**Brake gear motor for a 3.2 t wire-rope hoist**

**Who needs it**
Builders of workshop and yard hoists. They want one bolt-on unit that turns the rope drum and holds the load when the power goes.

**What it is**
A parallel shaft gear motor with a built-in brake.

**What it must do**
- Lift 3.2 t on four rope falls: 8 kN rope pull on a drum 170 mm across at the rope's centre
- Hook speed at least 4 m/min, up and down
- Stop and hold the load by itself when the supply is cut or fails, with at least 1.8 times the torque that the load puts on the brake
- Run up to 40 % of any ten minutes
- 400 V, 50 Hz, three phases
- Outdoors under a roof, -10 to 40 °C, IP55

**What it fits**
- Drum hub: spline DIN 5480 W50 x 2.5 x 30 x 18. The unit carries this end of the drum
- Hoist frame: four M12 bolts on a 200 mm square round the drum axis, and two 8 mm pins
- Control panel brackets: four M12 on each side, 110 x 265 mm, 236 mm over the faces
- Rope guide: 240 mm across, round the drum; 20 mm clear of whatever stands beside it

**Limits**
- 700 mm long, 300 mm wide, 600 mm high
- No more than 200 mm beyond the hoist frame on the side away from the drum
- 110 kg without oil
- Brake wear checked and taken up with the unit on the hoist

**Business**
- 2,000 a year
- Factory cost at most 900 euros; tools written off over five years

**Who makes it**
A medium-sized drive maker with its own machining, gear cutting, winding and assembly. Foundries, forges, die casters, moulders, press shops, sheet metal and welding shops, extruders, sinterers, heat treaters, platers and the usual wholesalers are within reach.

**Design reasoning**

Stations are distances from the hoist frame's mounting face, positive into the gearbox.

**1. What the hook asks of the drum**
- Drum torque is 8,000 N x 0.085 m = 680 N m. I design for 750 N m.
- 4 m/min on four falls is 16 m/min of rope, or 30 rpm at the drum. That takes 680 N m x 3.14 rad/s = 2,140 W.
- A 2.2 kW motor loses about 6 % in three meshes and delivers 2,070 W, so it falls short. I take 3 kW with four poles, about 1,400 rpm and 20.5 N m.
- The rope pulls at the middle of the spline, 45.5 mm in front of the mounting face, so the output shaft is bent as well as twisted.

**2. Which way the motor points**
- A motor on the face away from the drum would reach about 585 mm beyond the frame; 200 mm is allowed.
- So motor and output leave the same face, and the motor lies beside the drum. Only the gearbox stands beyond the frame, by 162 mm.
- The rope guide (120 mm radius), the 20 mm gap and a motor of about 100 mm radius ask for at least 240 mm between the axes. I get 262 mm from three centre distances in a row: 65, 83 and 114 mm.
- The terminal box leans 40° away from vertical. The whole unit is 520 mm high.

**3. Three meshes rather than two**
- Two stages of 6.3 each would also fit. At the same tooth loading their wheels come to about 223 and 191 mm, some 19 kg of steel against 13.6 kg for three wheels. All are cut from bar, so the cost aim favours three, at the price of one more shaft.
- The stages are 24:73 (module 1.25), 17:59 (module 2) and 19:71 (module 2.5). The ratio is 39.4 and the drum turns at 35.5 rpm.
- The motor's full torque puts 216 N m on the second shaft, so the last mesh carries 2 x 216 / 0.0481 = 9,000 N on a 46 mm face. Wheels and pinions are case-hardened 16MnCr5.
- On the second shaft, wheel and pinion have the same lead, so their thrusts of about 1,470 N cancel.
- The first mesh has more backlash for its module, because its centre distance depends on the motor's spigot, which has 0.08 mm play.

**4. Wheels held by their press fit**
- The output key alone would see 25,000 N on 22 x 4 mm, or 284 MPa, too much for C45.
- The wheel is therefore pressed on with 0.04 mm interference, worth about 1,700 N m at a friction of 0.12. The key is the second line of defence. The other two wheels follow the same rule.

**5. Carrying the drum**
- The output shaft is 42CrMo4. Its weakest section is the 44 mm neck behind the spline: 45 MPa in shear from 750 N m and 21 MPa in bending.
- It runs in two 30211 taper roller bearings, whose contact centres lie at about 30 and 124 mm. The front one takes 8,000 x (94 + 76) / 94 = 14,500 N from the rope alone, and about 19,000 N with the tooth forces. Its dynamic rating is some 90,000 N, so it can carry the drum's end.
- The first and second shafts share one bearing size, 30205, and with it shims, circlips and caps. That serves the cost aim.

**6. One box with a back door**
- A housing split through the shaft axes would cut every bearing seat and the motor's seat in two.
- I use one ductile iron casting with a rear cover. The opening is 189 mm round the output axis, so the 185 mm wheel passes.
- The cover's bearing bores go right through. Shim packs are set from outside with the cover bolted on, to an end play of 0.03 to 0.08 mm.
- The housing narrows beside the upper frame bolts, so these pass outside the oil room.

**7. Braking where the torque is small**
- A brake on the drum would need 680 x 1.8 = 1,220 N m. On the motor shaft it needs 31 N m.
- Six springs press a lined disc with 1,650 N. Torque is 1,650 x 0.35 x 2 x 0.0505 m = 58 N m. The friction coefficient could fall to 0.19 before the target is missed.
- A 180 V coil pulls the armature back 0.4 mm. A relay in the rectifier, driven by the motor current, breaks the coil's direct current at once when the supply opens.
- The price is that the load hangs on the gears: a broken tooth isn't caught by the brake.

**8. Cooling and keeping water out**
- The motor frame is die-cast aluminium with 2 mm fins. If the die costs 60,000 euros, that is 6 euros on each of 10,000 frames; a sand-cast iron frame would be heavier and couldn't have such thin fins.
- A shaft-mounted fan blows along the fins, and a thermal switch in the winding opens at 150 °C.
- Lip seals, an O-ring, sealant on the spigots and a rubber band round the brake keep water out.

**Making**
- Housing, cover and shields: sand cast, then machined. They need draft, fillets and raised faces; related seats are cut in one set-up.
- Wheels and pinion shafts: turned, hobbed, case hardened, ground at bores and seats. Necks beside the pinions lie below the tooth roots.
- Output and rotor shafts: turned, milled, hardened and ground.
- Frame and terminal lid: die cast, with even walls and fins along the draw.
- Stator and rotor sheets: stamped. Rotor cage: cast into its stack.
- Cowl: deep drawn and pierced. Fan: injection moulded. Gaskets: die cut.
- Brake: magnet body, hub, disc and guide tubes turned; armature and friction plate laser cut; linings and rubber band moulded; coil wound and potted.
- Bought: bearings, seals, caps, keys, circlips, fasteners, plugs, rectifier, terminal parts and glands.

**Assembly**
1. Fit keys to the three gear shafts, press on the wheels, then add spacers and press on bearing cones.
2. Shrink the wound stator into the frame; add rotor, shields, seals and pinion.
3. Build up the brake, check its gap, add band and fan, then wire the box and fit the cowl.
4. Press the front cups into the housing. Mesh the three shafts in a fixture and lower them in together.
5. Bolt on gasket and cover; add rear cups, shims, circlips and caps.
6. Fit output seal, bore cap, studs and pins. Slide the motor on; the free gears turn as the helical pinion enters.
7. Fill with 4.2 litres of oil, close and test.

**Check against the brief**
- Gear teeth: their strength against breakage isn't proven yet, and a broken tooth would drop the load. Before release, a calculation must show that the teeth of all three meshes, with flanks as hobbed, bear the full rope pull over the hoist's life, the motor's peak torque and the jolt when the brake catches a lowering load.
- Rope pull: met by calculation for the motor's torque, 20.5 x 39.4 x 0.94 = 760 N m at the drum against 680 N m. For the teeth it is open, as above.
- Hook speed: 4.7 m/min at 1,400 rpm, to be tested. The cage is A380, which conducts less well than pure aluminium, so slip may be larger. 4 m/min needs only 1,180 rpm.
- Brake: met by calculation, 58 / 17.2 = 3.4 times the load's torque where 1.8 is asked, and 3.3 times at the widest gap of 0.55 mm.
- Stopping on supply failure, 40 % duty, temperature range and IP55: to be tested, and with the duty the stator's grip in the hot frame. If only phase U or W fails, V still carries current and the relay keeps the brake open. The hoist's panel therefore needs a phase-failure relay that opens the contactor; the buyer has yet to agree to it.
- 400 V, 50 Hz supply: met; the winding is in star.
- Spline, frame and bracket interfaces: met, with W50 x 2.5 x 30 x 18; four 13.5 mm holes on a 200 mm square and two 8 mm pins; four M12 a side at 110 x 265 mm, 236 mm over the faces.
- Rope guide: met, 40 mm to the nearest foot pad of the motor; 20 mm is needed.
- Size: met, 615 x 258 x 520 mm (limit 700 x 300 x 600), and 162 mm beyond the frame (limit 200).
- Mass: met, 91 kg without oil (limit 110).
- Brake service: met; with the cowl off and the band rolled back, the gap is checked, and reset at three guide tubes. Their screws must be loosened first. The fan's disc stands 34.6 mm from the screw heads, so a 5 mm key with a 33 mm short leg goes in between; at 25 mm the key would have to be cut down or the fan taken off.
- Cost: not costed. Shared bearings, three smaller wheels and the die-cast frame serve it. Before release, material, bought parts, labour and a 10,000th of the tools must be added up against 900 euros.
- Still open: tooth flanks stay as hobbed, without grinding or crowning after hardening, so noise and tooth contact need testing; if either is poor, the flanks must be ground. The gears don't lock themselves, and the hoist must supply its own limit switches, which its builder hasn't confirmed yet.

design.py (build123d, millimetres) builds the pieces and their assembly, and ends with product, the parts list, where each made piece names the folder of its shop programs. Its other words: bodies: what moves as one, the first standing still; joins: how the copies of a body hold; joints: a tree, each at 0 in the pose drawn; stops: copies that meet at the end of a range; couples: gears, screws, belts and cables; springs: their two ends; order: each copy with the way it comes from, and how far; show: about six seconds of the product at work; stands: false if it is held, hung or bolted down; mounted: what a wall, door or bench holds; part_of: the larger machine; yearly: how many are made in a year; spec: the ratings, loads, sizes and flows of such a product; harnesses: wires and cables with their ends, holds and runs, cut to length; fills: oil, gas, sand, potting or vacuum in a vessel, not drawn. Part 1 of 3:

FILE: design.py
"""Parallel shaft hoist gear motor: three helical stages (39.4 : 1), a 3 kW cage motor and a spring-applied brake."""
import math
from collections import namedtuple

from build123d import *


# Pieces have z along the shafts. A station is a distance along z from the four mounting pads, positive into the gearbox.
UP = (Align.CENTER, Align.CENTER, Align.MIN)
DOWN = (Align.CENTER, Align.CENTER, Align.MAX)
PRESS, N6, K6, SLIP, SPIGOT_PLAY = 0.04, 0.025, 0.01, 0.1, 0.08  # interference of press fits and of bearing seats; play of spacers and spigots
BREAK, RELIEF_WIDTH, RELIEF_DEPTH = 0.5, 2, 0.3  # chamfer of turned edges; undercut at ground shoulders
EDGE_BREAK = 0.3  # the cut edges of housing and cowl that a hand meets are chamfered by this much, which isn't drawn
COVE, LOW_STEP = 1.5, 2.5  # radius of the undercut behind the motor's pinion; a step in diameter that needs no undercut
LEAD_IN, LEAD_IN_ANGLE = 0.8, 30  # at the bores of O-ring, seals and caps
LEAD_IN_LENGTH = LEAD_IN / math.tan(math.radians(LEAD_IN_ANGLE))

# Axes, measured up from the output shaft
OUTPUT_HEIGHT = 118
CENTRES = 65, 83, 114
SECOND_Y = CENTRES[2]
FIRST_Y = SECOND_Y + CENTRES[1]
MOTOR_Y = FIRST_Y + CENTRES[0]
MOTOR_TURN = 40  # the terminal box leans away by this angle

# Gearing
BACKLASH = 0.04  # taken off each tooth, in modules
Teeth = namedtuple("Teeth", "module count helix start end backlash", defaults=[BACKLASH])


def stage(module, pinion, wheel, centres, hand, start, end, backlash=BACKLASH):
    """Pinion and wheel of one stage; the helix makes up the centre distance, and the pinion is the wider."""
    helix = hand * math.degrees(math.acos(module * (pinion + wheel) / 2 / centres))
    return Teeth(module, pinion, helix, start - 2, end + 2, backlash), Teeth(module, wheel, -helix, start, end, backlash)


def pitch_diameter(teeth):
    return teeth.module * teeth.count / math.cos(math.radians(teeth.helix))


def tip_diameter(teeth):
    return pitch_diameter(teeth) + 2 * teeth.module


PINION_1, WHEEL_1 = stage(1.25, 24, 73, CENTRES[0], 1, 32, 54, 0.07)  # more backlash, as its centres depend on the motor's spigot
PINION_2, WHEEL_2 = stage(2, 17, 59, CENTRES[1], -1, 84, 114)  # this wheel has the lead of the next pinion, so their thrusts cancel
PINION_3, WHEEL_3 = stage(2.5, 19, 71, CENTRES[2], 1, 36, 82)
SPLINE = Teeth(2.5, 18, 0, -62, -29, 0.02)  # DIN 5480 W50 x 2.5 x 30 x 18
SPLINE_ANGLE, SPLINE_SHIFT, SPLINE_TIP, SPLINE_ROOT, SPLINE_NECK_END = 30, 0.45, 49.5, 44.25, -24

# Standard parts
Taper = namedtuple("Taper", "bore outer width cone cup roller rollers angle lean apex reach cage")  # cage: the room that it needs behind the cup
SMALL = Taper(25, 52, 16.25, 15, 13, 6.3, 16, 13.856, 11.921, -82.886, 93.196, 2)  # 30205
LARGE = Taper(55, 100, 22.75, 21, 18, 10.6, 20, 14.931, 13.149, -154.252, 170.338, 4)  # 30211
BALL_BORE, BALL_OUTER, BALL_WIDTH, BALL_CIRCLE, BALL = 30, 62, 16, 46, 9.5  # 6206
Key = namedtuple("Key", "shaft width height length depth hub at")  # DIN 6885 A: depths in shaft and hub, station
KEY_1, KEY_2, KEY_3 = Key(28, 8, 7, 18, 4, 3.3, 42.5), Key(36, 10, 8, 25, 5, 3.3, 99), Key(60, 18, 11, 40, 7, 4.4, 59)
PINION_KEY, HUB_KEY, FAN_KEY = Key(17, 5, 5, 20, 3, 2.3, 44), Key(25, 8, 7, 18, 4, 3.3, -310), Key(20, 6, 6, 18, 3.5, 2.8, -405)
Clip = namedtuple("Clip", "seat groove thick slot band lug hole gap")  # DIN 471 and DIN 472
CLIP_17, CLIP_20 = Clip(17, 16.2, 1, 1.1, 2.3, 3.8, 1.7, 3.3), Clip(20, 19, 1.2, 1.3, 2.6, 4, 2, 3.6)
CLIP_25, CLIP_30 = Clip(25, 23.9, 1.2, 1.3, 3, 4.4, 2, 4.2), Clip(30, 28.6, 1.5, 1.6, 3.5, 5, 2, 4.2)
CLIP_52, CLIP_62, CLIP_100 = Clip(52, 55, 2, 2.15, 4.7, 6.7, 2.5, 7.6), Clip(62, 65, 2, 2.15, 5.5, 7.3, 2.5, 8.1), Clip(100, 103.5, 3, 3.15, 8.4, 9.2, 3.5, 12)
OUTPUT_SEAL, MOTOR_SEAL, BRAKE_SEAL = (55, 72, 8), (30, 47, 7), (25, 40, 7)  # DIN 3760
OUTPUT_TRACK, MOTOR_TRACK, BRAKE_TRACK = (seal[0] - 0.1 for seal in (OUTPUT_SEAL, MOTOR_SEAL, BRAKE_SEAL))  # h11, so that bearings and hub pass without scoring them
NOSES, NOSE_ANGLE = {OUTPUT_TRACK: 51.3, MOTOR_TRACK: 27.3, BRAKE_TRACK: 22.5}, 25  # the cones that lead the lips onto the tracks
CAP, SMALL_CAP, LARGE_CAP = (47, 7), (SMALL.outer, 7), (LARGE.outer, 10)
SHIM, WAVE = 2, 2.8  # each pack of shims is made up, with the cover bolted on, to an end play of 0.03 to 0.08; the wave washer as fitted
DOWEL, DOWEL_FIT, DOWEL_SEAT, DOWEL_SLIP, DOWEL_LENGTH = 8, 0.01, 7.97, 8.03, 28  # ground to m6: pressed into the housing, and sliding in the cover
PLUG, PLUG_PITCH, PLUG_RING, VENT, CLEAR_8 = 16, 1.5, 1.5, 3, 9
O_RING_BORE, O_RING_CORD = 105, 3

# Housing: x across, y up from the output axis; outlines are the right half
WALL, DRAFT, CORNER, BLEND, SIDE = 10, 1, 4, 2.5, 116
FRONT, FLOOR, STEP, SHOULDER, HEEL, REAR, LIP = 6, 17, 43, 110, 128, 143, 12
WAIST = [(86, -86), (SIDE, -86), (SIDE, 47), (87, 79), (87, 125), (SIDE, 151)]
HEAD = [(SIDE, 297), (76, 324)]
PLATE_OUTLINE = [(76, -110), (86, -OUTPUT_HEIGHT), (109, -OUTPUT_HEIGHT), (SIDE, -109), *HEAD]
BODY_OUTLINE = [(76, -110)] + WAIST + HEAD
REAR_OUTLINE = [(58, -110)] + WAIST + [(SIDE, 238), (96, 266), (56, 266), (14, 311)]
HEEL_OUTLINE = BODY_OUTLINE[:1] + REAR_OUTLINE[1:]
PADS = [[(115.5, 154), (115.5, 87), (96, 66), (63, 66), (53, 81)],
        [(115.5, -89), (98, -67), (62, -67), (54, -78), (57, -93), (88, -117.5), (108.5, -117.5), (115.5, -108.5)]]
PAD_PITCH, PAD_HOLE = 200, 13.5  # four M12 bolts into the hoist frame
BOLT_SEAT, BOLT_SEAT_DEPTH = 26, 1.5  # spot faces for their ISO 7089 washers
PAD_PINS, PIN_DEPTH = [(-85, 82), (85, -82)], 12
STRIP_FACE, STRIP_WIDTH, STRIP_YS, STRIP_ZS, STRIP_THREAD, STRIP_DEPTH = 118, 28, (-65, 200), (21, 131), 12, 18
NOTCH_X, NOTCH_WIDTH, NOTCH_DEPTH, NOTCH_CORNER = 84, 34, 5, 6
OUTPUT_FACE, OUTPUT_BOSS, OUTPUT_STEP, CAP_FACE, CAP_BOSS = -4.5, 120, 146, 1, 70
FLANGE, FLANGE_FACE, FLANGE_BOSS_END, SPIGOT, SPIGOT_END, RECESS_FLOOR = 173, -11, 10, 110, -1, 3
STUD_CIRCLE, STUD, STUD_LENGTH, STUD_DEPTH, STUD_HOLE = 145, 8, 32, 12, 16
SEALED_BORES = [(0, OUTPUT_SEAL[1], OUTPUT_FACE), (SECOND_Y, CAP[0], CAP_FACE), (MOTOR_Y, SPIGOT, FLANGE_FACE)]
PRY_WIDTH, PRY_LENGTH, PRY_DEPTH = 12, 34, 3
PINION_HOLE, OIL_HOLE, OIL_Y = 44, 8, FIRST_Y + 16
LARGE_SEAT, SMALL_SEAT, SEAT_TOP = 8, 12, 27
SEATS = [(0, LARGE, LARGE_SEAT, 88), (SECOND_Y, SMALL, SMALL_SEAT, 44), (FIRST_Y, SMALL, SMALL_SEAT, 44)]  # with the shoulder's bore
OPENING, OPENING_WIDTH, OPENING_TOP = 189, 142, 183
PORT_FACE, PORT_DEPTH = 22, 15
PORTS = [Plane((0, 319.5, 85), z_dir=(0, 1, 0)), Plane((-111, 171, 126), z_dir=(-1, 0, 0)), Plane((-111, 17, 126), z_dir=(-1, 0, 0)),
         Plane((0, -106.5, 110), z_dir=(0, -1, 0))]  # breather, level plugs for other mounting positions, and the drain

# Rear cover
GASKET, COVER_THICK, REAR_CUP, COVER_BOSS, COVER_RIM = 0.5, 9, 146, 162, 131
COVER_FACE = REAR + GASKET
COVER_TOP = COVER_FACE + COVER_THICK
COVER_OUTLINE = [(58, -106), (105, -57), (105, 56), (84, 79), (84, 125), (101, 140), (101, 238), (86, 259), (51, 259), (12, 300)]
COVER_SCREWS = [(side * x, y) for x, y in ((52, -93), (93, -48), (93, 48), (88, 152), (84, 232)) for side in (1, -1)] + [(0, 282)]
COVER_DOWELS, COVER_SCREW, COVER_SCREW_LENGTH, COVER_SINK, COVER_THREAD = [(76, -74), (-62, 244)], 8, 25, 18, 20
COVER_DOWEL_DEPTH = DOWEL_LENGTH - COVER_THICK - GASKET + 1
DOWEL_SLOT = 9  # the upper dowel stands in a slot that points to the lower one, and so takes up the scatter of their distance
JACKS = [(-x, y) for x, y in COVER_DOWELS]  # threads in which two of the screws push the cover off
COVER_CLIP = REAR_CUP + SHIM
COVER_BORES = [(0, CLIP_100), (SECOND_Y, CLIP_52), (FIRST_Y, CLIP_52)]  # H7 and through: cup, shims, circlip and cap go in from outside
LEVEL_PORT, LEVEL_BOSS = Plane((56, FIRST_Y - 10, COVER_TOP + 4)), 28  # the oil stands at its lower edge, over the lowest rollers of the first shaft

# Motor frame: x across, y toward the terminal box
FRAME_REAR, FRAME_FRONT, BARREL, FIN_TIP = -256, -68, 160, 192
FIN, FIN_YS, FIN_DRAFT, FIN_FOOT, FIN_ZS = 2, (6.5, 16, 25.5, 35), 1.2, 45, (FRAME_REAR + 1, FRAME_FRONT - 10)
FIN_OFFSETS = [side * y for y in FIN_YS for side in (1, -1)]
FOOT_FACE, FOOT_Y, FOOT_ZS, FOOT_SIZE, FOOT_THREAD, FOOT_DEPTH = 79, 51, (-218, -112), (30, 26), 6, 11
FOOT_EDGE, CORNER_LUG, PAD_CORE, BOX_PAD_CORE = 64, 5, [(72.5, 37), (72.5, 60.5), (64.5, 60.5), (59.3, 55.3)], [(72.5, 37), (72.5, 60.5), (55, 60.5)]
RIVET_BOSS, RIVET_BOSS_ZS, FINNED_SIDES = 7, (-203, -127), {0: FIN_YS[1], 180: -FIN_YS[1], 270: FIN_YS[1]}  # each side, and its fin with bosses
BESIDE_TERMINALS = (0, 1), (180, -1)  # the rows of pads next to the terminal box
TIE_CIRCLE, TIE_SCREW, TIE_HOLE, TIE_LENGTH, TIE_THREAD, TIE_BOSS = 172, 6, 6.6, 25, 17, 21
LUG, LUG_TIP, LUG_WIDTH = 11, 95, 14
STATOR, STATOR_END, STACK, REGISTER_LENGTH = 150, -130, 110, 5
STATOR_START = STATOR_END - STACK
STATOR_FIT = 0.2
# Terminal box, on BOX: z is the height over the motor's axis, y points to the cowl
BOX = Plane((0, 0, -131), x_dir=(1, 0, 0), z_dir=(0, 1, 0))
BOX_SIZE, BOX_CORNER, BOX_FOOT, BOX_TOP, BOX_WALL, BOX_DRAFT, RIDGE_TOP = (108, 105), 4.5, 50, 132, 3, 0.55, 89
BOX_SCREW, BOX_HOLE, BOX_THREAD, BOX_BOSS = 4, 4.5, 10, 3.5  # lid, board, block, rectifier and earth
LID_GAP, LID_EDGE, LID_CROWN, LID_RADIUS, LID_RIB_PITCH = 0.8, 3, 8, 570, 9.5
LEAD_SLOT, LEAD_Y = (44, 18), -24
BOARD_Y, BOARD_SEAT, BOARD_SIZE, POST_PITCH = 15, 94, (36, 56, 12), 18
RECTIFIER_AT, RECTIFIER_PITCH, RECTIFIER_SIZE = (-37, 10, 84), 44, (20, 34, 18)
EARTH_AT = 35, -22, 86
BLOCK_AT, BLOCK_SIZE, BLOCK_PITCH = (22, -40, 84), (24, 14, 12), (16, 7)  # the terminals of the thermal switch
SWITCH_Y, SWITCH_SIZE = -14, (7, 14, 4)  # on the winding's head
POSTS = [(side * POST_PITCH / 2, k * POST_PITCH, BOARD_SIZE[2]) for side in (1, -1) for k in (-1, 0, 1)]  # U1 V1 W1, then W2 U2 V2
LINK, RING, LOCK = 1, 0.8, 0.5  # thickness of the star link, of a ring terminal and of a spring washer
UNDER_NUTS = 3 * RING, 2 * RING, 3 * RING, *[LINK + RING] * 3
BOARD_SCREWS = [(0, BOARD_Y + side * POST_PITCH / 2, BOARD_SEAT) for side in (1, -1)]
RECTIFIER_SCREWS = [(RECTIFIER_AT[0], RECTIFIER_AT[1] + side * RECTIFIER_PITCH / 2, RECTIFIER_AT[2]) for side in (1, -1)]
GLAND_FACE, GLAND_WALL, GLAND_PAD = 53.8, 48, (-4.5, 46)
Gland = namedtuple("Gland", "thread hexagon high cable y z")
SUPPLY_GLAND, BRAKE_GLAND = Gland(20, 25, 27, 9.5, 7.5, 115), Gland(12, 15, 21, 5, 38, 98)  # a spanner passes between them

# Motor, inside
STATOR_BORE, AIR_GAP, SLOTS, TOOTH, SLOT_FOOT, SLOT_TOP, SLOT_MOUTH = 92, 0.4, 36, 4.4, 47.5, 63, 2.5
HEAD_BORE, HEAD_OUTER, HEAD_NECK, HEAD_LENGTH = 96, 132, 4, 32
ROTOR_BORE, BARS, END_RING, SKEW = 38, 28, (48, 90, 7), 360 / SLOTS  # the end rings are wide, as the die takes no wall over 7
BAR_FOOT, BAR_HEAD = (30.5, 1), (42.3, 2.3)  # centre and radius at each end of the drop-shaped bars, which leave parallel teeth
SHIELD_STEP, NECK, FLANGE_BACK, GUSSET = -47, 112, -21, 62
FRONT_BEARING, REAR_BEARING, FRONT_HUB, REAR_HUB, BEARING_RELIEF, SEAT_RELIEF = -30, -284, -37, -267, 55, 2
O_RING_Z, O_RING_GROOVE, O_RING_ROOT = -5.5, 4, 105.4
BRAKE_FACE, SHIELD_PLATE, SHIELD_BORE, BRAKE_THREAD = -296, 12, 140, 15
FRONT_BORES = [(BALL_OUTER, FRONT_HUB, FRONT_BEARING + BALL_WIDTH), (BEARING_RELIEF, FRONT_HUB, FRONT_BEARING + BALL_WIDTH + SEAT_RELIEF), (MOTOR_SEAL[1], FRONT_HUB, SPIGOT_END)]
REAR_BORES = [(BALL_OUTER, REAR_BEARING - WAVE, REAR_HUB), (MOTOR_SEAL[1], BRAKE_FACE, REAR_HUB)]

# Brake
PLATE, CARRIER, LINING, ARMATURE, BRAKE_GAP, MAGNET = 2, 4, 3, 9, 0.4, 34
BRAKE, BRAKE_BORE, DISC, LINING_BORE, CARRIER_HUB, CARRIER_RISE, BRAKE_CIRCLE, BRAKE_SCREW_LENGTH = 154, 54, 118, 84, 62, 2, 134, 65
WEAR, HUB_ROOM, HUB_RECESS = 3, CARRIER_HUB + 4, CARRIER_RISE + 0.5  # as the linings wear, the disc's hub passes into friction plate and armature
DISC_FACE = BRAKE_FACE - PLATE
DISC_THICK = CARRIER + 2 * LINING
ARMATURE_BACK = DISC_FACE - DISC_THICK - ARMATURE
MAGNET_FACE = ARMATURE_BACK - BRAKE_GAP
HUB = Teeth(2, 24, 0, DISC_FACE - 24, DISC_FACE)
GROOVE_BORE, GROOVE_OUTER, GROOVE_DEPTH, COIL_LENGTH, COIL_COVER, CABLE_HOLE, SLEEVE, CABLE_ANGLE = 78, 116, 25, 20, 2, 10, 6, 30
COIL_START = MAGNET - GROOVE_DEPTH + COIL_COVER
SEAL_WALL, BUSH_FLANGE = 10, 13  # the magnet body's back wall, which holds a seal; the bush of the cable
BAND_SEAT, BAND_LIP, BAND_GRIP, BAND_ROOM, BAND_WALL = 5, 3, 0.2, 1.5, 2  # the rubber band that closes the brake's rim
BAND_END = MAGNET_FACE - BAND_LIP - 0.6
CLIP_REACH, CLIP_AXIS, CLIP_EAR = 11.5, 4.8, 1.6  # the P-clip of the brake's cable
SPRINGS, SPRING, SPRING_WIRE, SPRING_FITTED, SPRING_FREE, SPRING_POCKET = 6, 11, 2.2, 24, 29.5, 12
TUBE, TUBE_PITCH, TUBE_BORE, TUBE_HEX, TUBE_HEAD, TUBE_LENGTH, TUBE_THREAD, TUBE_PLAY = 10, 1, 6.4, 12, 6, 33, 13, 0.4  # the armature slides on the plain shank
TUBE_SINK, TUBE_HOLE = WEAR + 1, 20  # in the magnet body: room for that shank as the wear is taken up, and the tapped hole

# Fan and cowl
FAN_BACK, FAN, FAN_DISC, FAN_HUB, FAN_HUB_LENGTH, FAN_WALL, BLADES, BLADE_HEIGHT, FAN_FIT = -392, 170, 156, 28, 26, 2.5, 7, 38, 0.08  # a hexagon key passes between its disc and the brake screws
COWL, COWL_SHEET, COWL_END, COWL_LENGTH, COWL_FLAT, COWL_CONE, COWL_BEND = 196, 1, -453, 195, 138, 31, 8
COWL_SCREW, COWL_HOLE, COWL_THREAD, COWL_SCREW_Z, COWL_LUG = 4, 5, 10, -267, 18
COWL_SEAT, COWL_LEAD_IN = COWL - 2 * COWL_SHEET - 0.3, 1.5  # the lugs leave play for the painted cowl
GRILLE_PITCH, GRILLE_HOLE, GRILLE_CENTRE = 8.3, 6, 8

# Shafts: the first station, then (diameter, to station, ground) for each step
SHAFT_END, COVE_ROOT = REAR_CUP - 1, PINION_KEY.shaft - 2 * RELIEF_DEPTH
FIRST_SHAFT = SMALL_SEAT + 1, [
    (SMALL.bore + N6, WHEEL_1.start + BREAK, True), (KEY_1.shaft + PRESS, WHEEL_1.end, True), (31.5, PINION_2.start, False),
    (tip_diameter(PINION_2), PINION_2.end, False), (31.5, REAR_CUP - SMALL.width, False), (SMALL.bore + N6, SHAFT_END, True)]
SECOND_SHAFT = SMALL_SEAT + 1, [
    (SMALL.bore + N6, SMALL_SEAT + SMALL.width, True), (32, PINION_3.start, False), (tip_diameter(PINION_3), PINION_3.end, False),
    (KEY_2.shaft + PRESS, WHEEL_2.end - BREAK, True), (SMALL.bore + N6, SHAFT_END, True)]
OUTPUT_SHAFT = SPLINE.start, [
    (SPLINE_TIP, SPLINE.end, False), (SPLINE_ROOT - 0.25, SPLINE_NECK_END, False), (OUTPUT_TRACK, LARGE_SEAT - 1, True), (LARGE.bore + PRESS, LARGE_SEAT + LARGE.width, True),
    (68, WHEEL_3.start, False), (KEY_3.shaft + PRESS, WHEEL_3.end - BREAK, True), (LARGE.bore + PRESS, SHAFT_END, True)]
ROTOR_SHAFT = FAN_BACK - 30, [
    (FAN_KEY.shaft + FAN_FIT, FAN_BACK, False), (BRAKE_TRACK, HUB.start - 4, True), (HUB_KEY.shaft + K6, HUB.end, True), (MOTOR_TRACK, REAR_BEARING - 1, True),
    (BALL_BORE + K6, REAR_BEARING + BALL_WIDTH, True), (36, STATOR_START - 2, False), (ROTOR_BORE + 2 * PRESS, STATOR_END, True), (44, FRONT_HUB - 3, False),
    (36, FRONT_BEARING, False), (BALL_BORE + K6, FRONT_BEARING + BALL_WIDTH + 4, True), (MOTOR_TRACK, PINION_1.start, True),
    (COVE_ROOT + 2 * COVE, PINION_1.start + COVE, False), (PINION_KEY.shaft + 2 * K6, PINION_1.end + 4, True)]
ROTOR_CLIPS = [(CLIP_20, FAN_BACK - FAN_HUB_LENGTH, -1), (CLIP_25, HUB.start, -1), (CLIP_30, FRONT_BEARING + BALL_WIDTH, 1), (CLIP_17, PINION_1.end, 1)]
ROTOR_KEYS = [FAN_KEY, HUB_KEY, PINION_KEY]
FIRST_SPACER = SMALL.bore + SLIP, 34, WHEEL_1.start - SMALL_SEAT - SMALL.width  # bore, outside, length
SECOND_SPACER = SMALL.bore + SLIP, 40, REAR_CUP - SMALL.width - WHEEL_2.end
OUTPUT_SPACER = LARGE.bore + SLIP, 68, REAR_CUP - LARGE.width - WHEEL_3.end


def polar(radius, angle):
    return radius * math.cos(math.radians(angle)), radius * math.sin(math.radians(angle))


def circle_of(diameter, count, start=0):
    return [polar(diameter / 2, start + 360 * k / count) for k in range(count)]


OIL_PORTS = [*PORTS, LEVEL_PORT]
PAD_HOLES = [(i * PAD_PITCH / 2, j * PAD_PITCH / 2) for i in (1, -1) for j in (1, -1)]
STRIP_HOLES = [Plane((side * STRIP_FACE, y, z), z_dir=(side, 0, 0)) for side in (1, -1) for y in STRIP_YS for z in STRIP_ZS]
STUDS = [(x, MOTOR_Y + y) for x, y in circle_of(STUD_CIRCLE, 4, 45)]
FLANGE_HOLES = circle_of(STUD_CIRCLE, 4, 45 + MOTOR_TURN)
TIES, BRAKE_SCREWS, POCKETS = circle_of(TIE_CIRCLE, 4), circle_of(BRAKE_CIRCLE, 3, 90), circle_of(BRAKE_CIRCLE, SPRINGS)
LID_SCREWS = [(i * (BOX_SIZE[0] / 2 - BOX_CORNER), j * (BOX_SIZE[1] / 2 - BOX_CORNER)) for i in (1, -1) for j in (1, -1)]
BOX_THREADS = [(x, y, BOX_TOP) for x, y in LID_SCREWS] + [*BOARD_SCREWS, *RECTIFIER_SCREWS, BLOCK_AT, EARTH_AT]
FEET = [Rot(0, 0, turn) * Location(Plane((FOOT_FACE, side * FOOT_Y, z), x_dir=(0, -side, 0), z_dir=(1, 0, 0)))
        for turn in FINNED_SIDES for side in (1, -1) for z in FOOT_ZS]
COWL_SCREWS = [Plane((*polar(COWL / 2, a), COWL_SCREW_Z), z_dir=(*polar(1, a), 0)) for a in range(45, 360, 90)]
CABLE_EXIT = Plane((*polar(GROOVE_OUTER / 2 - COIL_COVER - 0.5, CABLE_ANGLE), COIL_START + COIL_LENGTH / 2), z_dir=(*polar(1, CABLE_ANGLE), 0))
GRILLE = [tuple(Vector(polar(i * GRILLE_PITCH, a)) + Vector(polar(j * GRILLE_PITCH, a + 60)))[:2]
          for a in range(15, 360, 60) for i in range(1, 7) for j in range(1, 7) if i + j <= 8]


# Shapes that several pieces share
def turned(*points):
    """The solid of revolution of an outline of (radius, z), or (radius, z, fillet)."""
    with BuildPart() as part:
        with BuildSketch(Plane.XZ) as outline:
            Polygon(*[p[:2] for p in points], align=None)
            for r, z, blend in [p for p in points if len(p) > 2]:
                fillet(outline.vertices().sort_by_distance((r, z))[0], blend)
        revolve(axis=Axis.Z)
    return part.part


def ring(bore, outer, start, end):
    return turned((bore / 2, start), (outer / 2, start), (outer / 2, end), (bore / 2, end))


def bore_chamfers(bore, length, first=BREAK):
    """What a bore with a lead-in at each end takes away."""
    r = bore / 2
    return turned((0, 0), (r + first, 0), (r, first), (r, length - BREAK), (r + BREAK, length), (0, length))


def lead_in(bore, mouth, way=1):
    foot = mouth + way * LEAD_IN_LENGTH
    return turned((0, mouth), (bore / 2 + LEAD_IN, mouth), (bore / 2, foot), (0, foot))


def symmetric(half, radius=CORNER, inset=0):
    """A face from the right half of its outline, with round corners."""
    with BuildSketch() as face:
        Polygon(*half, *[(-x, y) for x, y in reversed(half)], align=None)
        if inset:
            offset(amount=-inset, kind=Kind.INTERSECTION)
        fillet(face.vertices(), radius)
    return face.sketch


def rounds(part, z, *radii):
    """The circular edges of these radii at a station."""
    return [edge for edge in part.edges().filter_by(GeomType.CIRCLE) if abs(edge.center().Z - z) < 0.01 and any(abs(edge.radius - r) < 0.01 for r in radii)]


def tooth_flank(teeth, angle=20, shift=0, tip=None, root=None):
    """Points (radius, half the tooth's angle) of an involute flank, from the root to just past the tip."""
    pitch = pitch_diameter(teeth) / 2
    across = math.atan(math.tan(math.radians(angle)) / math.cos(math.radians(teeth.helix)))
    tip, root = tip or pitch + 1.15 * teeth.module, root or pitch - 1.25 * teeth.module
    half = (math.pi / 2 + 2 * shift * math.tan(math.radians(angle)) - teeth.backlash) / teeth.count + math.tan(across) - across
    radii = [root + (tip - root) * k / 5 for k in range(6)]
    rolls = [math.acos(min(1, pitch * math.cos(across) / r)) for r in radii]
    return [(r, math.degrees(half - math.tan(roll) + roll)) for r, roll in zip(radii, rolls)]


def twisted(face, length, twist):
    """A face drawn out along z while it turns; at half length it lies as given."""
    return Solid.extrude_linear_with_rotation(face.rotate(Axis.Z, -twist / 2), (0, 0, 0), (0, 0, length), twist)


def toothed(teeth, flank=None):
    """A solid gear on z = 0, with a tooth on +x at half width."""
    flank, step, width = flank or tooth_flank(teeth), 360 / teeth.count, teeth.end - teeth.start
    (root, foot), (tip, crest) = flank[0], flank[-1]
    with BuildLine() as tooth:
        Spline(*[polar(r, -a) for r, a in flank])
        ThreePointArc(polar(tip, -crest), (tip, 0), polar(tip, crest))
        Spline(*[polar(r, a) for r, a in reversed(flank)])
        ThreePointArc(polar(root, foot), polar(root, step / 2), polar(root, step - foot))
    face = Face(Wire([edge.rotate(Axis.Z, k * step) for k in range(teeth.count) for edge in tooth.edges()]))
    twist = math.degrees(2 * width * math.tan(math.radians(teeth.helix)) / pitch_diameter(teeth))
    return twisted(face, width, twist) if twist else Solid.extrude(face, (0, 0, width))


def shaft_outline(start, steps, stock=0):
    """(radius, station) along a stepped shaft, its outer corners broken; ground steps keep the stock."""
    radii, points = [0] + [d / 2 for d, _, _ in steps] + [0], []
    for before, after, (d, end, ground) in zip(radii, radii[2:], steps):
        foot, radius = NOSES.get(d, d - 2 * BREAK) / 2, round(d) / 2 + stock if ground and stock else d / 2
        long = (radius - foot) / math.tan(math.radians(NOSE_ANGLE if d in NOSES else 45))
        points += [(foot, start), (radius, start + long)] if before < foot else [(radius, start)]
        points += [(radius, end - long), (foot, end)] if after < foot else [(radius, end)]
        start = end
    return points


def shaft_grooves(start, steps, clips=()):
    """(diameter, from, to) of the undercuts at ground shoulders and of the circlip grooves."""
    grooves = [(clip.groove, *sorted((face, face + way * clip.slot))) for clip, face, way in clips]
    for (before, at, ground_before), (after, _, ground_after) in zip(steps, steps[1:]):
        if ground_before and before + LOW_STEP < after:
            grooves.append((round(before) - 2 * RELIEF_DEPTH, at - RELIEF_WIDTH, at))
        if ground_after and after + LOW_STEP < before:
            grooves.append((round(after) - 2 * RELIEF_DEPTH, at, at + RELIEF_WIDTH))
    return grooves


def make_shaft(shaft, keys, clips=(), teeth=None, flank=None, turn=0):
    outline = shaft_outline(*shaft)
    with BuildPart() as part:
        add(turned((0, outline[0][1]), *outline, (0, outline[-1][1])))
        for diameter, start, end in shaft_grooves(*shaft, clips):
            add(ring(diameter, diameter + 6, start, end), mode=Mode.SUBTRACT)
        for key in keys:
            with BuildSketch(Plane((key.shaft / 2 - key.depth, 0, key.at), x_dir=(0, 0, 1), z_dir=(1, 0, 0))):
                SlotOverall(key.length, key.width)
            extrude(amount=key.height, mode=Mode.SUBTRACT)
        if teeth:
            flank = flank or tooth_flank(teeth)
            gaps = ring(0, 2 * flank[-1][0] - 0.2, 0, teeth.end - teeth.start) - toothed(teeth, flank)
            add(Location((0, 0, teeth.start), turn) * gaps, mode=Mode.SUBTRACT)
    return part.part


def make_wheel(teeth, key, chamfer=BREAK):
    width = teeth.end - teeth.start
    with BuildPart() as wheel:
        outline = shaft_outline(0, [(tip_diameter(teeth), width, False)])
        add(turned((0, 0), *outline, (0, width)))
        add(toothed(teeth), mode=Mode.INTERSECT)
        add(bore_chamfers(key.shaft, width, chamfer), mode=Mode.SUBTRACT)
        Box(key.shaft / 2 + key.hub, key.width, width, align=(Align.MIN, Align.CENTER, Align.MIN), mode=Mode.SUBTRACT)
    return wheel.part


def make_spacer(bore, outer, length):
    with BuildPart() as spacer:
        Cylinder(outer / 2, length, align=UP)
        add(bore_chamfers(bore, length), mode=Mode.SUBTRACT)
    return spacer.part


# Gearbox
def make_first_shaft():
    return make_shaft(FIRST_SHAFT, [KEY_1], teeth=PINION_2)


def make_second_shaft():
    return make_shaft(SECOND_SHAFT, [KEY_2], teeth=PINION_3)


def spline_flank():
    return tooth_flank(SPLINE, SPLINE_ANGLE, SPLINE_SHIFT, SPLINE_TIP / 2 + 0.4, SPLINE_ROOT / 2)


def make_output_shaft():
    return make_shaft(OUTPUT_SHAFT, [KEY_3], teeth=SPLINE, flank=spline_flank(), turn=180 / SPLINE.count)


def housing_body(stock=0):
    """The housing as the pattern forms it, with stock on the faces that are machined."""
    with BuildPart() as body:
        for outline, end in (PLATE_OUTLINE, STEP), (BODY_OUTLINE, SHOULDER), (HEEL_OUTLINE, HEEL), (REAR_OUTLINE, REAR + stock):
            extrude(Pos(0, 0, FRONT) * symmetric(outline), end - FRONT, dir=(0, 0, 1), taper=DRAFT)
        for pad in PADS:
            with BuildSketch(Plane.XY.offset(FRONT)) as face:
                Polygon(*pad, align=None)
                fillet(face.vertices(), 4)
                mirror(about=Plane.YZ)
            extrude(amount=FRONT + stock, dir=(0, 0, -1), taper=4)
        for side in 1, -1:
            lean = math.tan(math.radians(DRAFT)) if stock else 0
            with BuildSketch(Plane((side * (STRIP_FACE + 1.8 * stock), 0, FRONT), x_dir=(0, side, 0), z_dir=(side, 0, lean))) as strips:
                with Locations(*[(side * y, 0) for y in STRIP_YS]):
                    Trapezoid(STRIP_WIDTH + 2, REAR - FRONT, 90 - DRAFT, align=(Align.CENTER, Align.MIN))
                fillet([v for v in strips.vertices().group_by(Axis.Y)[-1] if side * v.X > STRIP_YS[0]], 11)
            extrude(amount=-WALL - 1.8 * stock)
        for y, diameter, face in (0, OUTPUT_STEP, CAP_FACE), (0, OUTPUT_BOSS, OUTPUT_FACE - stock), (SECOND_Y, CAP_BOSS, CAP_FACE - stock):
            with Locations((0, y, face)):
                Cone(diameter / 2, diameter / 2 + 1, FRONT - face, align=UP)
        fillet(rounds(body, FRONT, OUTPUT_STEP / 2 + 1, CAP_BOSS / 2 + 1), BLEND - 0.5)
        with Locations((0, MOTOR_Y)):
            r = FLANGE / 2
            add(turned((0, FLANGE_FACE - stock), (r, FLANGE_FACE - stock), (r + 0.4, FRONT), (r, FLANGE_BOSS_END), (0, FLANGE_BOSS_END)))
            r = SPIGOT / 2 - 2
            add(turned((0, FLANGE_FACE - 3), (r, FLANGE_FACE - 3), (r - 0.6, RECESS_FLOOR - 2), (r - 3, RECESS_FLOOR), (0, RECESS_FLOOR)), mode=Mode.SUBTRACT)
    return body.part


def housing_room(stock=0):
    """The oil room and its rear opening, as the core forms them."""
    with BuildPart() as room:
        for outline, end in (BODY_OUTLINE, SHOULDER - WALL), (HEEL_OUTLINE, HEEL - WALL), (REAR_OUTLINE, REAR - LIP):
            bay = extrude(Pos(0, 0, FLOOR) * symmetric(outline, 6, WALL), end - FLOOR, dir=(0, 0, 1), taper=DRAFT, mode=Mode.PRIVATE)
            add(bay.fillet(BLEND, bay.edges().filter_by(Plane.XY)))
        for y, bearing, _, _ in SEATS:
            with Locations((0, y, FLOOR)):
                Cone(bearing.outer / 2 + WALL + 1, bearing.outer / 2 + WALL - 1, SEAT_TOP - FLOOR, align=UP, mode=Mode.SUBTRACT)
        fillet(rounds(room, FLOOR, *[bearing.outer / 2 + WALL + 1 for bearing in (SMALL, LARGE)]), BLEND)
        with Locations(*[(x, y, REAR) for x, y in COVER_SCREWS + COVER_DOWELS]):
            Cone(9, 10, COVER_THREAD + WALL, align=DOWN, mode=Mode.SUBTRACT)
        with Locations(*STRIP_HOLES):
            Cone(11.5, 13, STRIP_DEPTH + WALL + 3, align=DOWN, mode=Mode.SUBTRACT)
        with Locations(*PORTS):
            Cone(13, 15, PORT_DEPTH - 3, align=DOWN, mode=Mode.SUBTRACT)
        extrude(Pos(0, 0, REAR - LIP) * opening(), LIP + stock)
    return room.part


def opening():
    with BuildSketch() as face:
        Circle(OPENING / 2)
        with Locations((0, OPENING_TOP / 2)):
            SlotCenterToCenter(OPENING_TOP, OPENING_WIDTH, rotation=90)
        fillet([v for v in face.vertices() if 0 < v.Y < OPENING / 2], 15)
    return face.sketch


def notches():
    with BuildSketch() as faces:  # they lie beyond the parting and are milled
        with Locations((SIDE, 0), (-SIDE, 0)):
            RectangleRounded(2 * (SIDE - NOTCH_X), NOTCH_WIDTH, NOTCH_CORNER)
    return faces.sketch


def make_housing():
    with BuildPart() as housing:
        add(housing_body())
        add(housing_room(), mode=Mode.SUBTRACT)
        for y, bearing, seat, shoulder in SEATS:
            with Locations((0, y)):
                add(ring(0, bearing.outer - PRESS, seat, SEAT_TOP), mode=Mode.SUBTRACT)
                add(ring(0, shoulder, seat - bearing.cage, seat), mode=Mode.SUBTRACT)
        add(ring(0, OUTPUT_SEAL[1], OUTPUT_FACE, LARGE_SEAT), mode=Mode.SUBTRACT)
        with Locations((0, SECOND_Y)):
            add(ring(0, CAP[0], CAP_FACE, CAP_FACE + CAP[1]), mode=Mode.SUBTRACT)
            add(ring(0, SEATS[1][3], CAP_FACE, SMALL_SEAT), mode=Mode.SUBTRACT)
        with Locations((0, MOTOR_Y)):
            add(ring(0, SPIGOT, FLANGE_FACE, SPIGOT_END + 1), mode=Mode.SUBTRACT)
            add(ring(0, PINION_HOLE, RECESS_FLOOR, FLOOR), mode=Mode.SUBTRACT)
        add([Pos(0, y) * lead_in(bore, mouth) for y, bore, mouth in SEALED_BORES], mode=Mode.SUBTRACT)
        with Locations(*[(x, y, STEP) for x, y in PAD_HOLES]):
            Cylinder(BOLT_SEAT / 2, BOLT_SEAT_DEPTH, align=DOWN, mode=Mode.SUBTRACT)
        with Locations((0, OIL_Y, SPIGOT_END)):
            Cylinder(OIL_HOLE / 2, SMALL_SEAT - SPIGOT_END, align=UP, mode=Mode.SUBTRACT)
        with BuildSketch(Plane.XY.offset(FLANGE_FACE)):
            with Locations((FLANGE / 2, MOTOR_Y), (-FLANGE / 2, MOTOR_Y)):
                SlotOverall(PRY_LENGTH, PRY_WIDTH, rotation=90)
        extrude(amount=PRY_DEPTH, mode=Mode.SUBTRACT)
        extrude(Pos(0, 0, FRONT) * notches(), NOTCH_DEPTH, mode=Mode.SUBTRACT)
        for places, z, diameter, depth in (PAD_HOLES, 0, PAD_HOLE, STEP), (PAD_PINS, 0, DOWEL_SEAT, PIN_DEPTH + 1), (STUDS, FLANGE_FACE, STUD, STUD_HOLE):
            with Locations(*[(x, y, z) for x, y in places]):
                Cylinder(diameter / 2, depth, align=UP, mode=Mode.SUBTRACT)
        for places, diameter, depth in (COVER_SCREWS, COVER_SCREW, COVER_THREAD), (COVER_DOWELS, DOWEL_SEAT, COVER_DOWEL_DEPTH):
            with Locations(*[(x, y, REAR) for x, y in places]):
                Cylinder(diameter / 2, depth, align=DOWN, mode=Mode.SUBTRACT)
        with Locations(*STRIP_HOLES):
            Cylinder(STRIP_THREAD / 2, STRIP_DEPTH, align=DOWN, mode=Mode.SUBTRACT)
        with Locations(*PORTS):
            Cylinder(PORT_FACE / 2, WALL, align=UP, mode=Mode.SUBTRACT)
            Cylinder(PLUG / 2, PORT_DEPTH, align=DOWN, mode=Mode.SUBTRACT)
    return housing.part


def cover_casting(stock=0):
    with BuildPart() as cover:
        extrude(Pos(0, 0, COVER_FACE) * symmetric(COVER_OUTLINE, 8), COVER_THICK, dir=(0, 0, 1), taper=2 * DRAFT)
        if stock:
            extrude(Pos(0, 0, COVER_FACE) * symmetric(COVER_OUTLINE, 8), stock, dir=(0, 0, -1), taper=2 * DRAFT)
            extrude(Pos(0, 0, COVER_FACE) * opening(), stock, dir=(0, 0, -1), taper=-10, mode=Mode.SUBTRACT)
        for y, bearing, _, _ in SEATS:
            r = bearing.outer / 2 + WALL
            with Locations((0, y)):
                add(turned((0, COVER_RIM), (r - 1, COVER_RIM), (r, COVER_FACE), (r, COVER_TOP), (r - 3 - stock / 3, COVER_BOSS + stock), (0, COVER_BOSS + stock)))
        with BuildSketch(Plane.XY.offset(COVER_TOP)):
            with Locations((0, FIRST_Y / 2)):
                Rectangle(2 * WALL, FIRST_Y)
        extrude(amount=COVER_BOSS - COVER_TOP - 1, taper=30)
        with Locations(LEVEL_PORT.offset(1.5)):
            Cone(LEVEL_BOSS / 2 + 1, LEVEL_BOSS / 2, COVER_THICK, align=DOWN)
    return cover.part


def dowel_slot():
    lower, upper = (Vector(place) for place in COVER_DOWELS)
    with BuildSketch() as slot:
        with Locations(upper):
            SlotOverall(DOWEL_SLOT, DOWEL_SLIP, rotation=Vector(1, 0).get_angle(upper - lower))
    return slot.sketch


def make_cover():
    with BuildPart() as cover:
        add(cover_casting())
        for y, clip in COVER_BORES:
            with Locations((0, y)):
                add([ring(0, clip.seat, COVER_RIM, COVER_BOSS), lead_in(clip.seat, COVER_BOSS, -1)], mode=Mode.SUBTRACT)
                add(ring(0, clip.groove, COVER_CLIP + clip.thick - clip.slot, COVER_CLIP + clip.thick), mode=Mode.SUBTRACT)
        with Locations(*[(x, y, COVER_TOP) for x, y in COVER_SCREWS]):
            CounterSinkHole(CLEAR_8 / 2, COVER_SINK / 2, COVER_THICK, 90)
        for places, diameter in (COVER_DOWELS[:1], DOWEL_SLIP), (JACKS, COVER_SCREW):
            with Locations(*[(x, y, COVER_TOP) for x, y in places]):
                Hole(diameter / 2, COVER_THICK)
        extrude(Pos(0, 0, COVER_FACE) * dowel_slot(), COVER_THICK, mode=Mode.SUBTRACT)
        with Locations(LEVEL_PORT):
            Cylinder(PORT_FACE / 2, WALL, align=UP, mode=Mode.SUBTRACT)
            Hole(PLUG / 2)
    return cover.part


def make_cover_gasket():
    with BuildPart() as gasket:
        with BuildSketch():
            add(symmetric(COVER_OUTLINE, 8))
            add(opening(), mode=Mode.SUBTRACT)
            with Locations(*COVER_SCREWS, *COVER_DOWELS):
                Circle(CLEAR_8 / 2, mode=Mode.SUBTRACT)
        extrude(amount=GASKET)
    return gasket.part


# Motor
def fins(offsets, reach, start, end):
    """Tapered fins along +x, with their tips on one circle and their ends sloped."""
    root = FIN + 2 * (reach - FIN_FOOT) * math.tan(math.radians(FIN_DRAFT))
    with BuildPart() as part:
        with BuildSketch(Plane.XY.offset(start)):
            for y in offsets:
                Polygon((FIN_FOOT, y - root / 2), (reach, y - FIN / 2), (reach, y + FIN / 2), (FIN_FOOT, y + root / 2), align=None)
        extrude(amount=end - start)
        r, tip = BARREL / 2 - 3, FIN_TIP / 2
        add(turned((r, start), (tip - 7, start + 1), (tip, start + 10), (tip, end - 4), (tip - 4, end - 1), (r, end)), mode=Mode.INTERSECT)
    return part.part


def block(face, width, start, end, y=0):
    """A drafted block that stands on the barrel and reaches along +x to the face."""
    with BuildPart() as part:
        with BuildSketch(Plane.YZ.offset(face)):
            with Locations((y, (start + end) / 2)):
                Rectangle(width, end - start)
        extrude(amount=FIN_FOOT - face, taper=-DRAFT)
    return part.part


def box_outline():
    with BuildSketch() as face:
        RectangleRounded(*BOX_SIZE, BOX_CORNER)
    return face.sketch


def box_mouth(corner=BOX_BOSS):
    """The inside of the terminal box, between its screw bosses."""
    with BuildSketch() as face:
        Rectangle(BOX_SIZE[0] - 2 * BOX_WALL, BOX_SIZE[1] - 2 * BOX_WALL)
        with Locations(*LID_SCREWS):
            Circle(corner, mode=Mode.SUBTRACT)
    return face.sketch


def terminal_box(stock):
    with BuildPart() as box:
        extrude(Pos(0, 0, BOX_TOP + stock) * box_outline(), BOX_FOOT - BOX_TOP, taper=-BOX_DRAFT)
        with BuildSketch(Plane.XY.offset(BOX_TOP + stock)):
            add(box_mouth())
            with Locations((GLAND_WALL, GLAND_PAD[0])):
                Rectangle(10, GLAND_PAD[1] - GLAND_PAD[0], align=Align.MIN, mode=Mode.SUBTRACT)
        extrude(amount=BOX_FOOT - BOX_TOP - 1, taper=BOX_DRAFT, mode=Mode.SUBTRACT)
        for x, y, top in *BOARD_SCREWS, *RECTIFIER_SCREWS, BLOCK_AT, EARTH_AT:
            with Locations((x, y, top)):
                Cone(5, 4, 20, align=DOWN)
    return box.part


def finned_side(boss_fin):
    """The fins, foot pads and rivet bosses that one part of the die forms, along +x."""
    with BuildPart() as side:
        add([fins(FIN_OFFSETS, FIN_TIP / 2, *FIN_ZS), fins((FOOT_Y, -FOOT_Y), FOOT_FACE - 1, *FIN_ZS)])
        add([block(FOOT_FACE, FOOT_SIZE[0], z - FOOT_SIZE[1] / 2, z + FOOT_SIZE[1] / 2, way * (FOOT_EDGE - FOOT_SIZE[0] / 2)) for z in FOOT_ZS for way in (1, -1)])
        with Locations(*[Pos(FIN_TIP / 2 - 1, boss_fin, z) * Rot(0, 90, 0) for z in RIVET_BOSS_ZS]):
            Cone(RIVET_BOSS / 2 + 0.5, RIVET_BOSS / 2, 20, align=DOWN)
    return side.part


def pad_cores(end, pad):
    """The tapered pins that come from one end of the frame and hollow its foot pads."""
    with BuildSketch(Plane.XY.offset(end)) as section:
        for turn in FINNED_SIDES:
            for way in 1, -1:
                core = BOX_PAD_CORE if (turn, way) in BESIDE_TERMINALS else PAD_CORE
                add(Rot(0, 0, turn) * Polygon(*[(x, way * y) for x, y in core[::way]], align=None, mode=Mode.PRIVATE))
        fillet(section.vertices(), 1.2)
    return extrude(section.sketch, abs(pad - end) + FOOT_SIZE[1] / 2 - BOX_WALL, dir=(0, 0, pad - end), taper=BOX_DRAFT)


def frame_bore(stock=0):
    """The room that the two cores leave: the rear one, then the front one."""
    r, lean = STATOR / 2 - 0.3, math.tan(math.radians(BOX_DRAFT))
    return [turned((0, end), (r, end), (r - lean * abs(end - STATOR_END), STATOR_END), (0, STATOR_END)) for end in (FRAME_REAR - stock, FRAME_FRONT + stock)]


def frame_casting(stock=0):
    """The finned frame with its terminal box, as it comes from the die."""
    rear, front, ridge = FRAME_REAR - stock, FRAME_FRONT + stock, BOX.origin.Z - BOX_SIZE[1] / 2 - 6
    with BuildPart() as frame:
        add([ring(0, BARREL, rear, front), BOX * terminal_box(stock)])
        add([Rot(0, 0, turn) * finned_side(fin) for turn, fin in FINNED_SIDES.items()])
        add([Rot(0, 0, turn) * block(FOOT_FACE - 0.5, FIN, *FOOT_ZS, way * (FOOT_EDGE - FIN)) for turn, way in BESIDE_TERMINALS])
        walls = [block(RIDGE_TOP, BOX_WALL, FRAME_REAR + 3, ridge, way * (BOX_SIZE[0] - BOX_WALL) / 2) for way in (1, -1)]
        add([fins(FIN_OFFSETS, RIDGE_TOP, FIN_ZS[0], ridge), *walls], rotation=(0, 0, 90))
        with PolarLocations(0, 2, 225, 180):
            add([fins((0,), FIN_TIP / 2, *FIN_ZS), *[block(LUG_TIP, CORNER_LUG, z, z + TIE_BOSS) for z in (FIN_ZS[0], FIN_ZS[1] - 2 - TIE_BOSS)]])
        with PolarLocations(0, 4):
            add([block(LUG_TIP - 1, LUG_WIDTH - 1, *ends) for ends in ((rear, FRAME_REAR + TIE_BOSS), (FRAME_FRONT - TIE_BOSS, front))])
        add([ring(0, 2 * BARREL, rear - 5, rear), ring(0, 2 * BARREL, front, front + 5), *frame_bore(stock)], mode=Mode.SUBTRACT)
        add([pad_cores(rear, FOOT_ZS[0]), pad_cores(front, FOOT_ZS[1])], mode=Mode.SUBTRACT)
    return frame.part


def make_frame():
    with BuildPart() as frame:
        add(frame_casting())
        add([ring(0, STATOR, FRAME_REAR, STATOR_END), ring(0, STATOR, FRAME_FRONT - REGISTER_LENGTH - 1, FRAME_FRONT)], mode=Mode.SUBTRACT)
        for face, align in (FRAME_REAR, UP), (FRAME_FRONT, DOWN):
            with Locations(*[(x, y, face) for x, y in TIES]):
                Cylinder(TIE_SCREW / 2, TIE_THREAD, align=align, mode=Mode.SUBTRACT)
        with Locations(*FEET):
            Cylinder(FOOT_THREAD / 2, FOOT_DEPTH, align=DOWN, mode=Mode.SUBTRACT)
        with BuildSketch(BOX.offset(BARREL / 2 + 1)):
            with Locations((0, LEAD_Y)):
                SlotOverall(*LEAD_SLOT)
        extrude(amount=-15, mode=Mode.SUBTRACT)
        with Locations(*[BOX * Pos(place) for place in BOX_THREADS]):
            Cylinder(BOX_SCREW / 2, BOX_THREAD, align=DOWN, mode=Mode.SUBTRACT)
        for gland in SUPPLY_GLAND, BRAKE_GLAND:
            with Locations(gland_place(gland)):
                Cylinder(gland.hexagon * 0.6, 5, align=UP, mode=Mode.SUBTRACT)
                Cylinder(gland.thread / 2, 10, align=DOWN, mode=Mode.SUBTRACT)
    return frame.part


def gland_place(gland):
    return BOX * Pos(GLAND_FACE, gland.y, gland.z) * Rot(0, 90, 0)


def lid_outside():
    width, length = BOX_SIZE
    with BuildPart() as lid:
        extrude(box_outline(), LID_CROWN + 1, taper=2 * DRAFT)
        with Locations((0, 0, LID_CROWN - LID_RADIUS)):
            Cylinder(LID_RADIUS, 2 * length, rotation=(90, 0, 0), mode=Mode.INTERSECT)
        with Locations(*[(k * LID_RIB_PITCH, 0, LID_CROWN - (k * LID_RIB_PITCH) ** 2 / 2 / LID_RADIUS - 1) for k in range(-4, 5)]):
            add(extrude(Face.make_rect(4.5, length - 30), 2.5, taper=15, mode=Mode.PRIVATE))
        with Locations(*[(math.copysign(width / 2, x), math.copysign(length / 2, y), LID_EDGE) for x, y in LID_SCREWS]):
            add(extrude(Face.make_rect(22, 22), LID_CROWN, taper=-3 * DRAFT, mode=Mode.PRIVATE), mode=Mode.SUBTRACT)
    return lid.part


def lid_hollow():
    with BuildPart() as hollow:
        extrude(box_mouth(14), LID_CROWN, taper=3 * DRAFT)
        with Locations((0, 0, LID_CROWN - LID_RADIUS)):
            Cylinder(LID_RADIUS - BOX_WALL, 2 * BOX_SIZE[1], rotation=(90, 0, 0), mode=Mode.INTERSECT)
    return hollow.part


def make_lid():
    with BuildPart() as lid:
        add(lid_outside())
        add(lid_hollow(), mode=Mode.SUBTRACT)
        with Locations(*LID_SCREWS):
            Hole(BOX_HOLE / 2)
    return lid.part


def make_lid_gasket():
    with BuildPart() as gasket:
        with BuildSketch():
            add(box_outline())
            mouth = box_mouth(BOX_CORNER + 1.5)
            add(mouth.face().fillet_2d(1.5, mouth.vertices()), mode=Mode.SUBTRACT)
            with Locations(*LID_SCREWS):
                Circle(BOX_HOLE / 2, mode=Mode.SUBTRACT)
        extrude(amount=1)
    return gasket.part


def lugs(tip, width, start, end, turn=0):
    """Four lugs round a shield, drafted from start toward end."""
    with BuildPart() as part:
        with BuildSketch(Plane.XY.offset(start)):
            with PolarLocations(0, 4, turn):
                Polygon((72, -width / 2 - 5), (tip, -width / 2), (tip, width / 2), (72, width / 2 + 5), align=None)
        extrude(amount=end - start, taper=2 * DRAFT)
    return part.part


def flange_shield_outside(stock=0):
    r, neck = BARREL / 2, NECK / 2
    with BuildPart() as shield:
        add(turned((0, FRAME_FRONT - stock), (r, FRAME_FRONT - stock), (r - 0.5, SHIELD_STEP, BLEND), (neck, SHIELD_STEP, BLEND),
                   (neck, FLANGE_BACK, BLEND), (FLANGE / 2, FLANGE_BACK), (FLANGE / 2, FLANGE_FACE), (0, FLANGE_FACE)))
        add(lugs(LUG_TIP, LUG_WIDTH, FRAME_FRONT - stock, FRAME_FRONT + LUG))
        with BuildSketch(Plane.XY.offset(SHIELD_STEP)):
            with PolarLocations(neck, 4, MOTOR_TURN):
                RectangleRounded(2 * (GUSSET - neck), 6, 2)
        extrude(amount=FLANGE_BACK - SHIELD_STEP)
    return shield.part


def flange_shield_hollow():
    r, mouth = SHIELD_BORE / 2, FRAME_FRONT - 2 * REGISTER_LENGTH
    return turned((0, mouth), (r, mouth), (r - 1, SHIELD_STEP - 8, 4), (46, SHIELD_STEP - 8, 4), (45, FRONT_HUB, 4), (0, FRONT_HUB))

def make_flange_shield():
    spigot = (SPIGOT - SPIGOT_PLAY) / 2
    with BuildPart() as shield:
        add(flange_shield_outside())
        chamfer([edge for z in (FLANGE_FACE, FLANGE_BACK) for edge in rounds(shield, z, FLANGE / 2)], BREAK)
        add(ring(0, STATOR - SPIGOT_PLAY, FRAME_FRONT - REGISTER_LENGTH, FRAME_FRONT))
        add(turned((0, FLANGE_FACE), (spigot, FLANGE_FACE), (spigot, SPIGOT_END - 1), (spigot - BREAK, SPIGOT_END), (0, SPIGOT_END)))
        add(ring(O_RING_ROOT, FLANGE, O_RING_Z - O_RING_GROOVE / 2, O_RING_Z + O_RING_GROOVE / 2), mode=Mode.SUBTRACT)
        add([flange_shield_hollow(), lead_in(MOTOR_SEAL[1], SPIGOT_END, -1)], mode=Mode.SUBTRACT)
        for diameter, start, end in *FRONT_BORES, (CLIP_62.groove, FRONT_BEARING - CLIP_62.slot, FRONT_BEARING):
            add(ring(0, diameter, start, end), mode=Mode.SUBTRACT)
        with Locations(*[(x, y, FLANGE_FACE) for x, y in FLANGE_HOLES]):
            Cylinder(CLEAR_8 / 2, FLANGE_FACE - FLANGE_BACK, align=DOWN, mode=Mode.SUBTRACT)
        with Locations(*[(x, y, FRAME_FRONT) for x, y in TIES]):
            Cylinder(TIE_HOLE / 2, LUG, align=UP, mode=Mode.SUBTRACT)
    return shield.part


def brake_shield_outside(stock=0):
    r, mouth = BARREL / 2, FRAME_REAR + REGISTER_LENGTH + stock
    with BuildPart() as shield:
        add(turned((0, BRAKE_FACE - stock), (r - 1, BRAKE_FACE - stock), (r, mouth), (0, mouth)))
        add(lugs(LUG_TIP, LUG_WIDTH, mouth, FRAME_REAR - LUG))
        add(lugs(COWL / 2 + 2, LUG_WIDTH - 2, mouth, FRAME_REAR - COWL_LUG, 45))
    return shield.part


def brake_shield_hollow():
    r, hub, plate, mouth = SHIELD_BORE / 2, BALL_OUTER / 2 + 8, BRAKE_FACE + SHIELD_PLATE, FRAME_REAR + 2 * REGISTER_LENGTH
    return turned((0, REAR_HUB), (hub, REAR_HUB), (hub + 1, plate, 3), (r - 13, plate, 3), (r - 10, plate + 6, 3), (r, plate + 6, 3), (r + 1, mouth), (0, mouth))


def make_brake_shield():
    with BuildPart() as shield:
        add(brake_shield_outside())
        add(brake_shield_hollow(), mode=Mode.SUBTRACT)
        r, end = COWL_SEAT / 2, FRAME_REAR - COWL_LUG
        add(turned((r - COWL_LEAD_IN, end), (COWL, end), (COWL, FRAME_REAR), (r, FRAME_REAR), (r, end + COWL_LEAD_IN)), mode=Mode.SUBTRACT)
        add([ring(BRAKE, COWL, BRAKE_FACE, BRAKE_FACE + BAND_SEAT), lead_in(MOTOR_SEAL[1], BRAKE_FACE)], mode=Mode.SUBTRACT)
        add(ring(STATOR - SPIGOT_PLAY, 2 * COWL, FRAME_REAR, FRAME_REAR + REGISTER_LENGTH), mode=Mode.SUBTRACT)
        for diameter, start, end in REAR_BORES:
            add(ring(0, diameter, start, end), mode=Mode.SUBTRACT)
        with Locations(*[(x, y, FRAME_REAR) for x, y in TIES]):
            Cylinder(TIE_HOLE / 2, LUG, align=DOWN, mode=Mode.SUBTRACT)
        with Locations(*[(x, y, BRAKE_FACE) for x, y in BRAKE_SCREWS]):
            Cylinder(TIE_SCREW / 2, BRAKE_THREAD, align=UP, mode=Mode.SUBTRACT)
        with Locations(*COWL_SCREWS):
            Cylinder(COWL_SCREW / 2, COWL_SHEET + COWL_THREAD, align=DOWN, mode=Mode.SUBTRACT)
    return shield.part
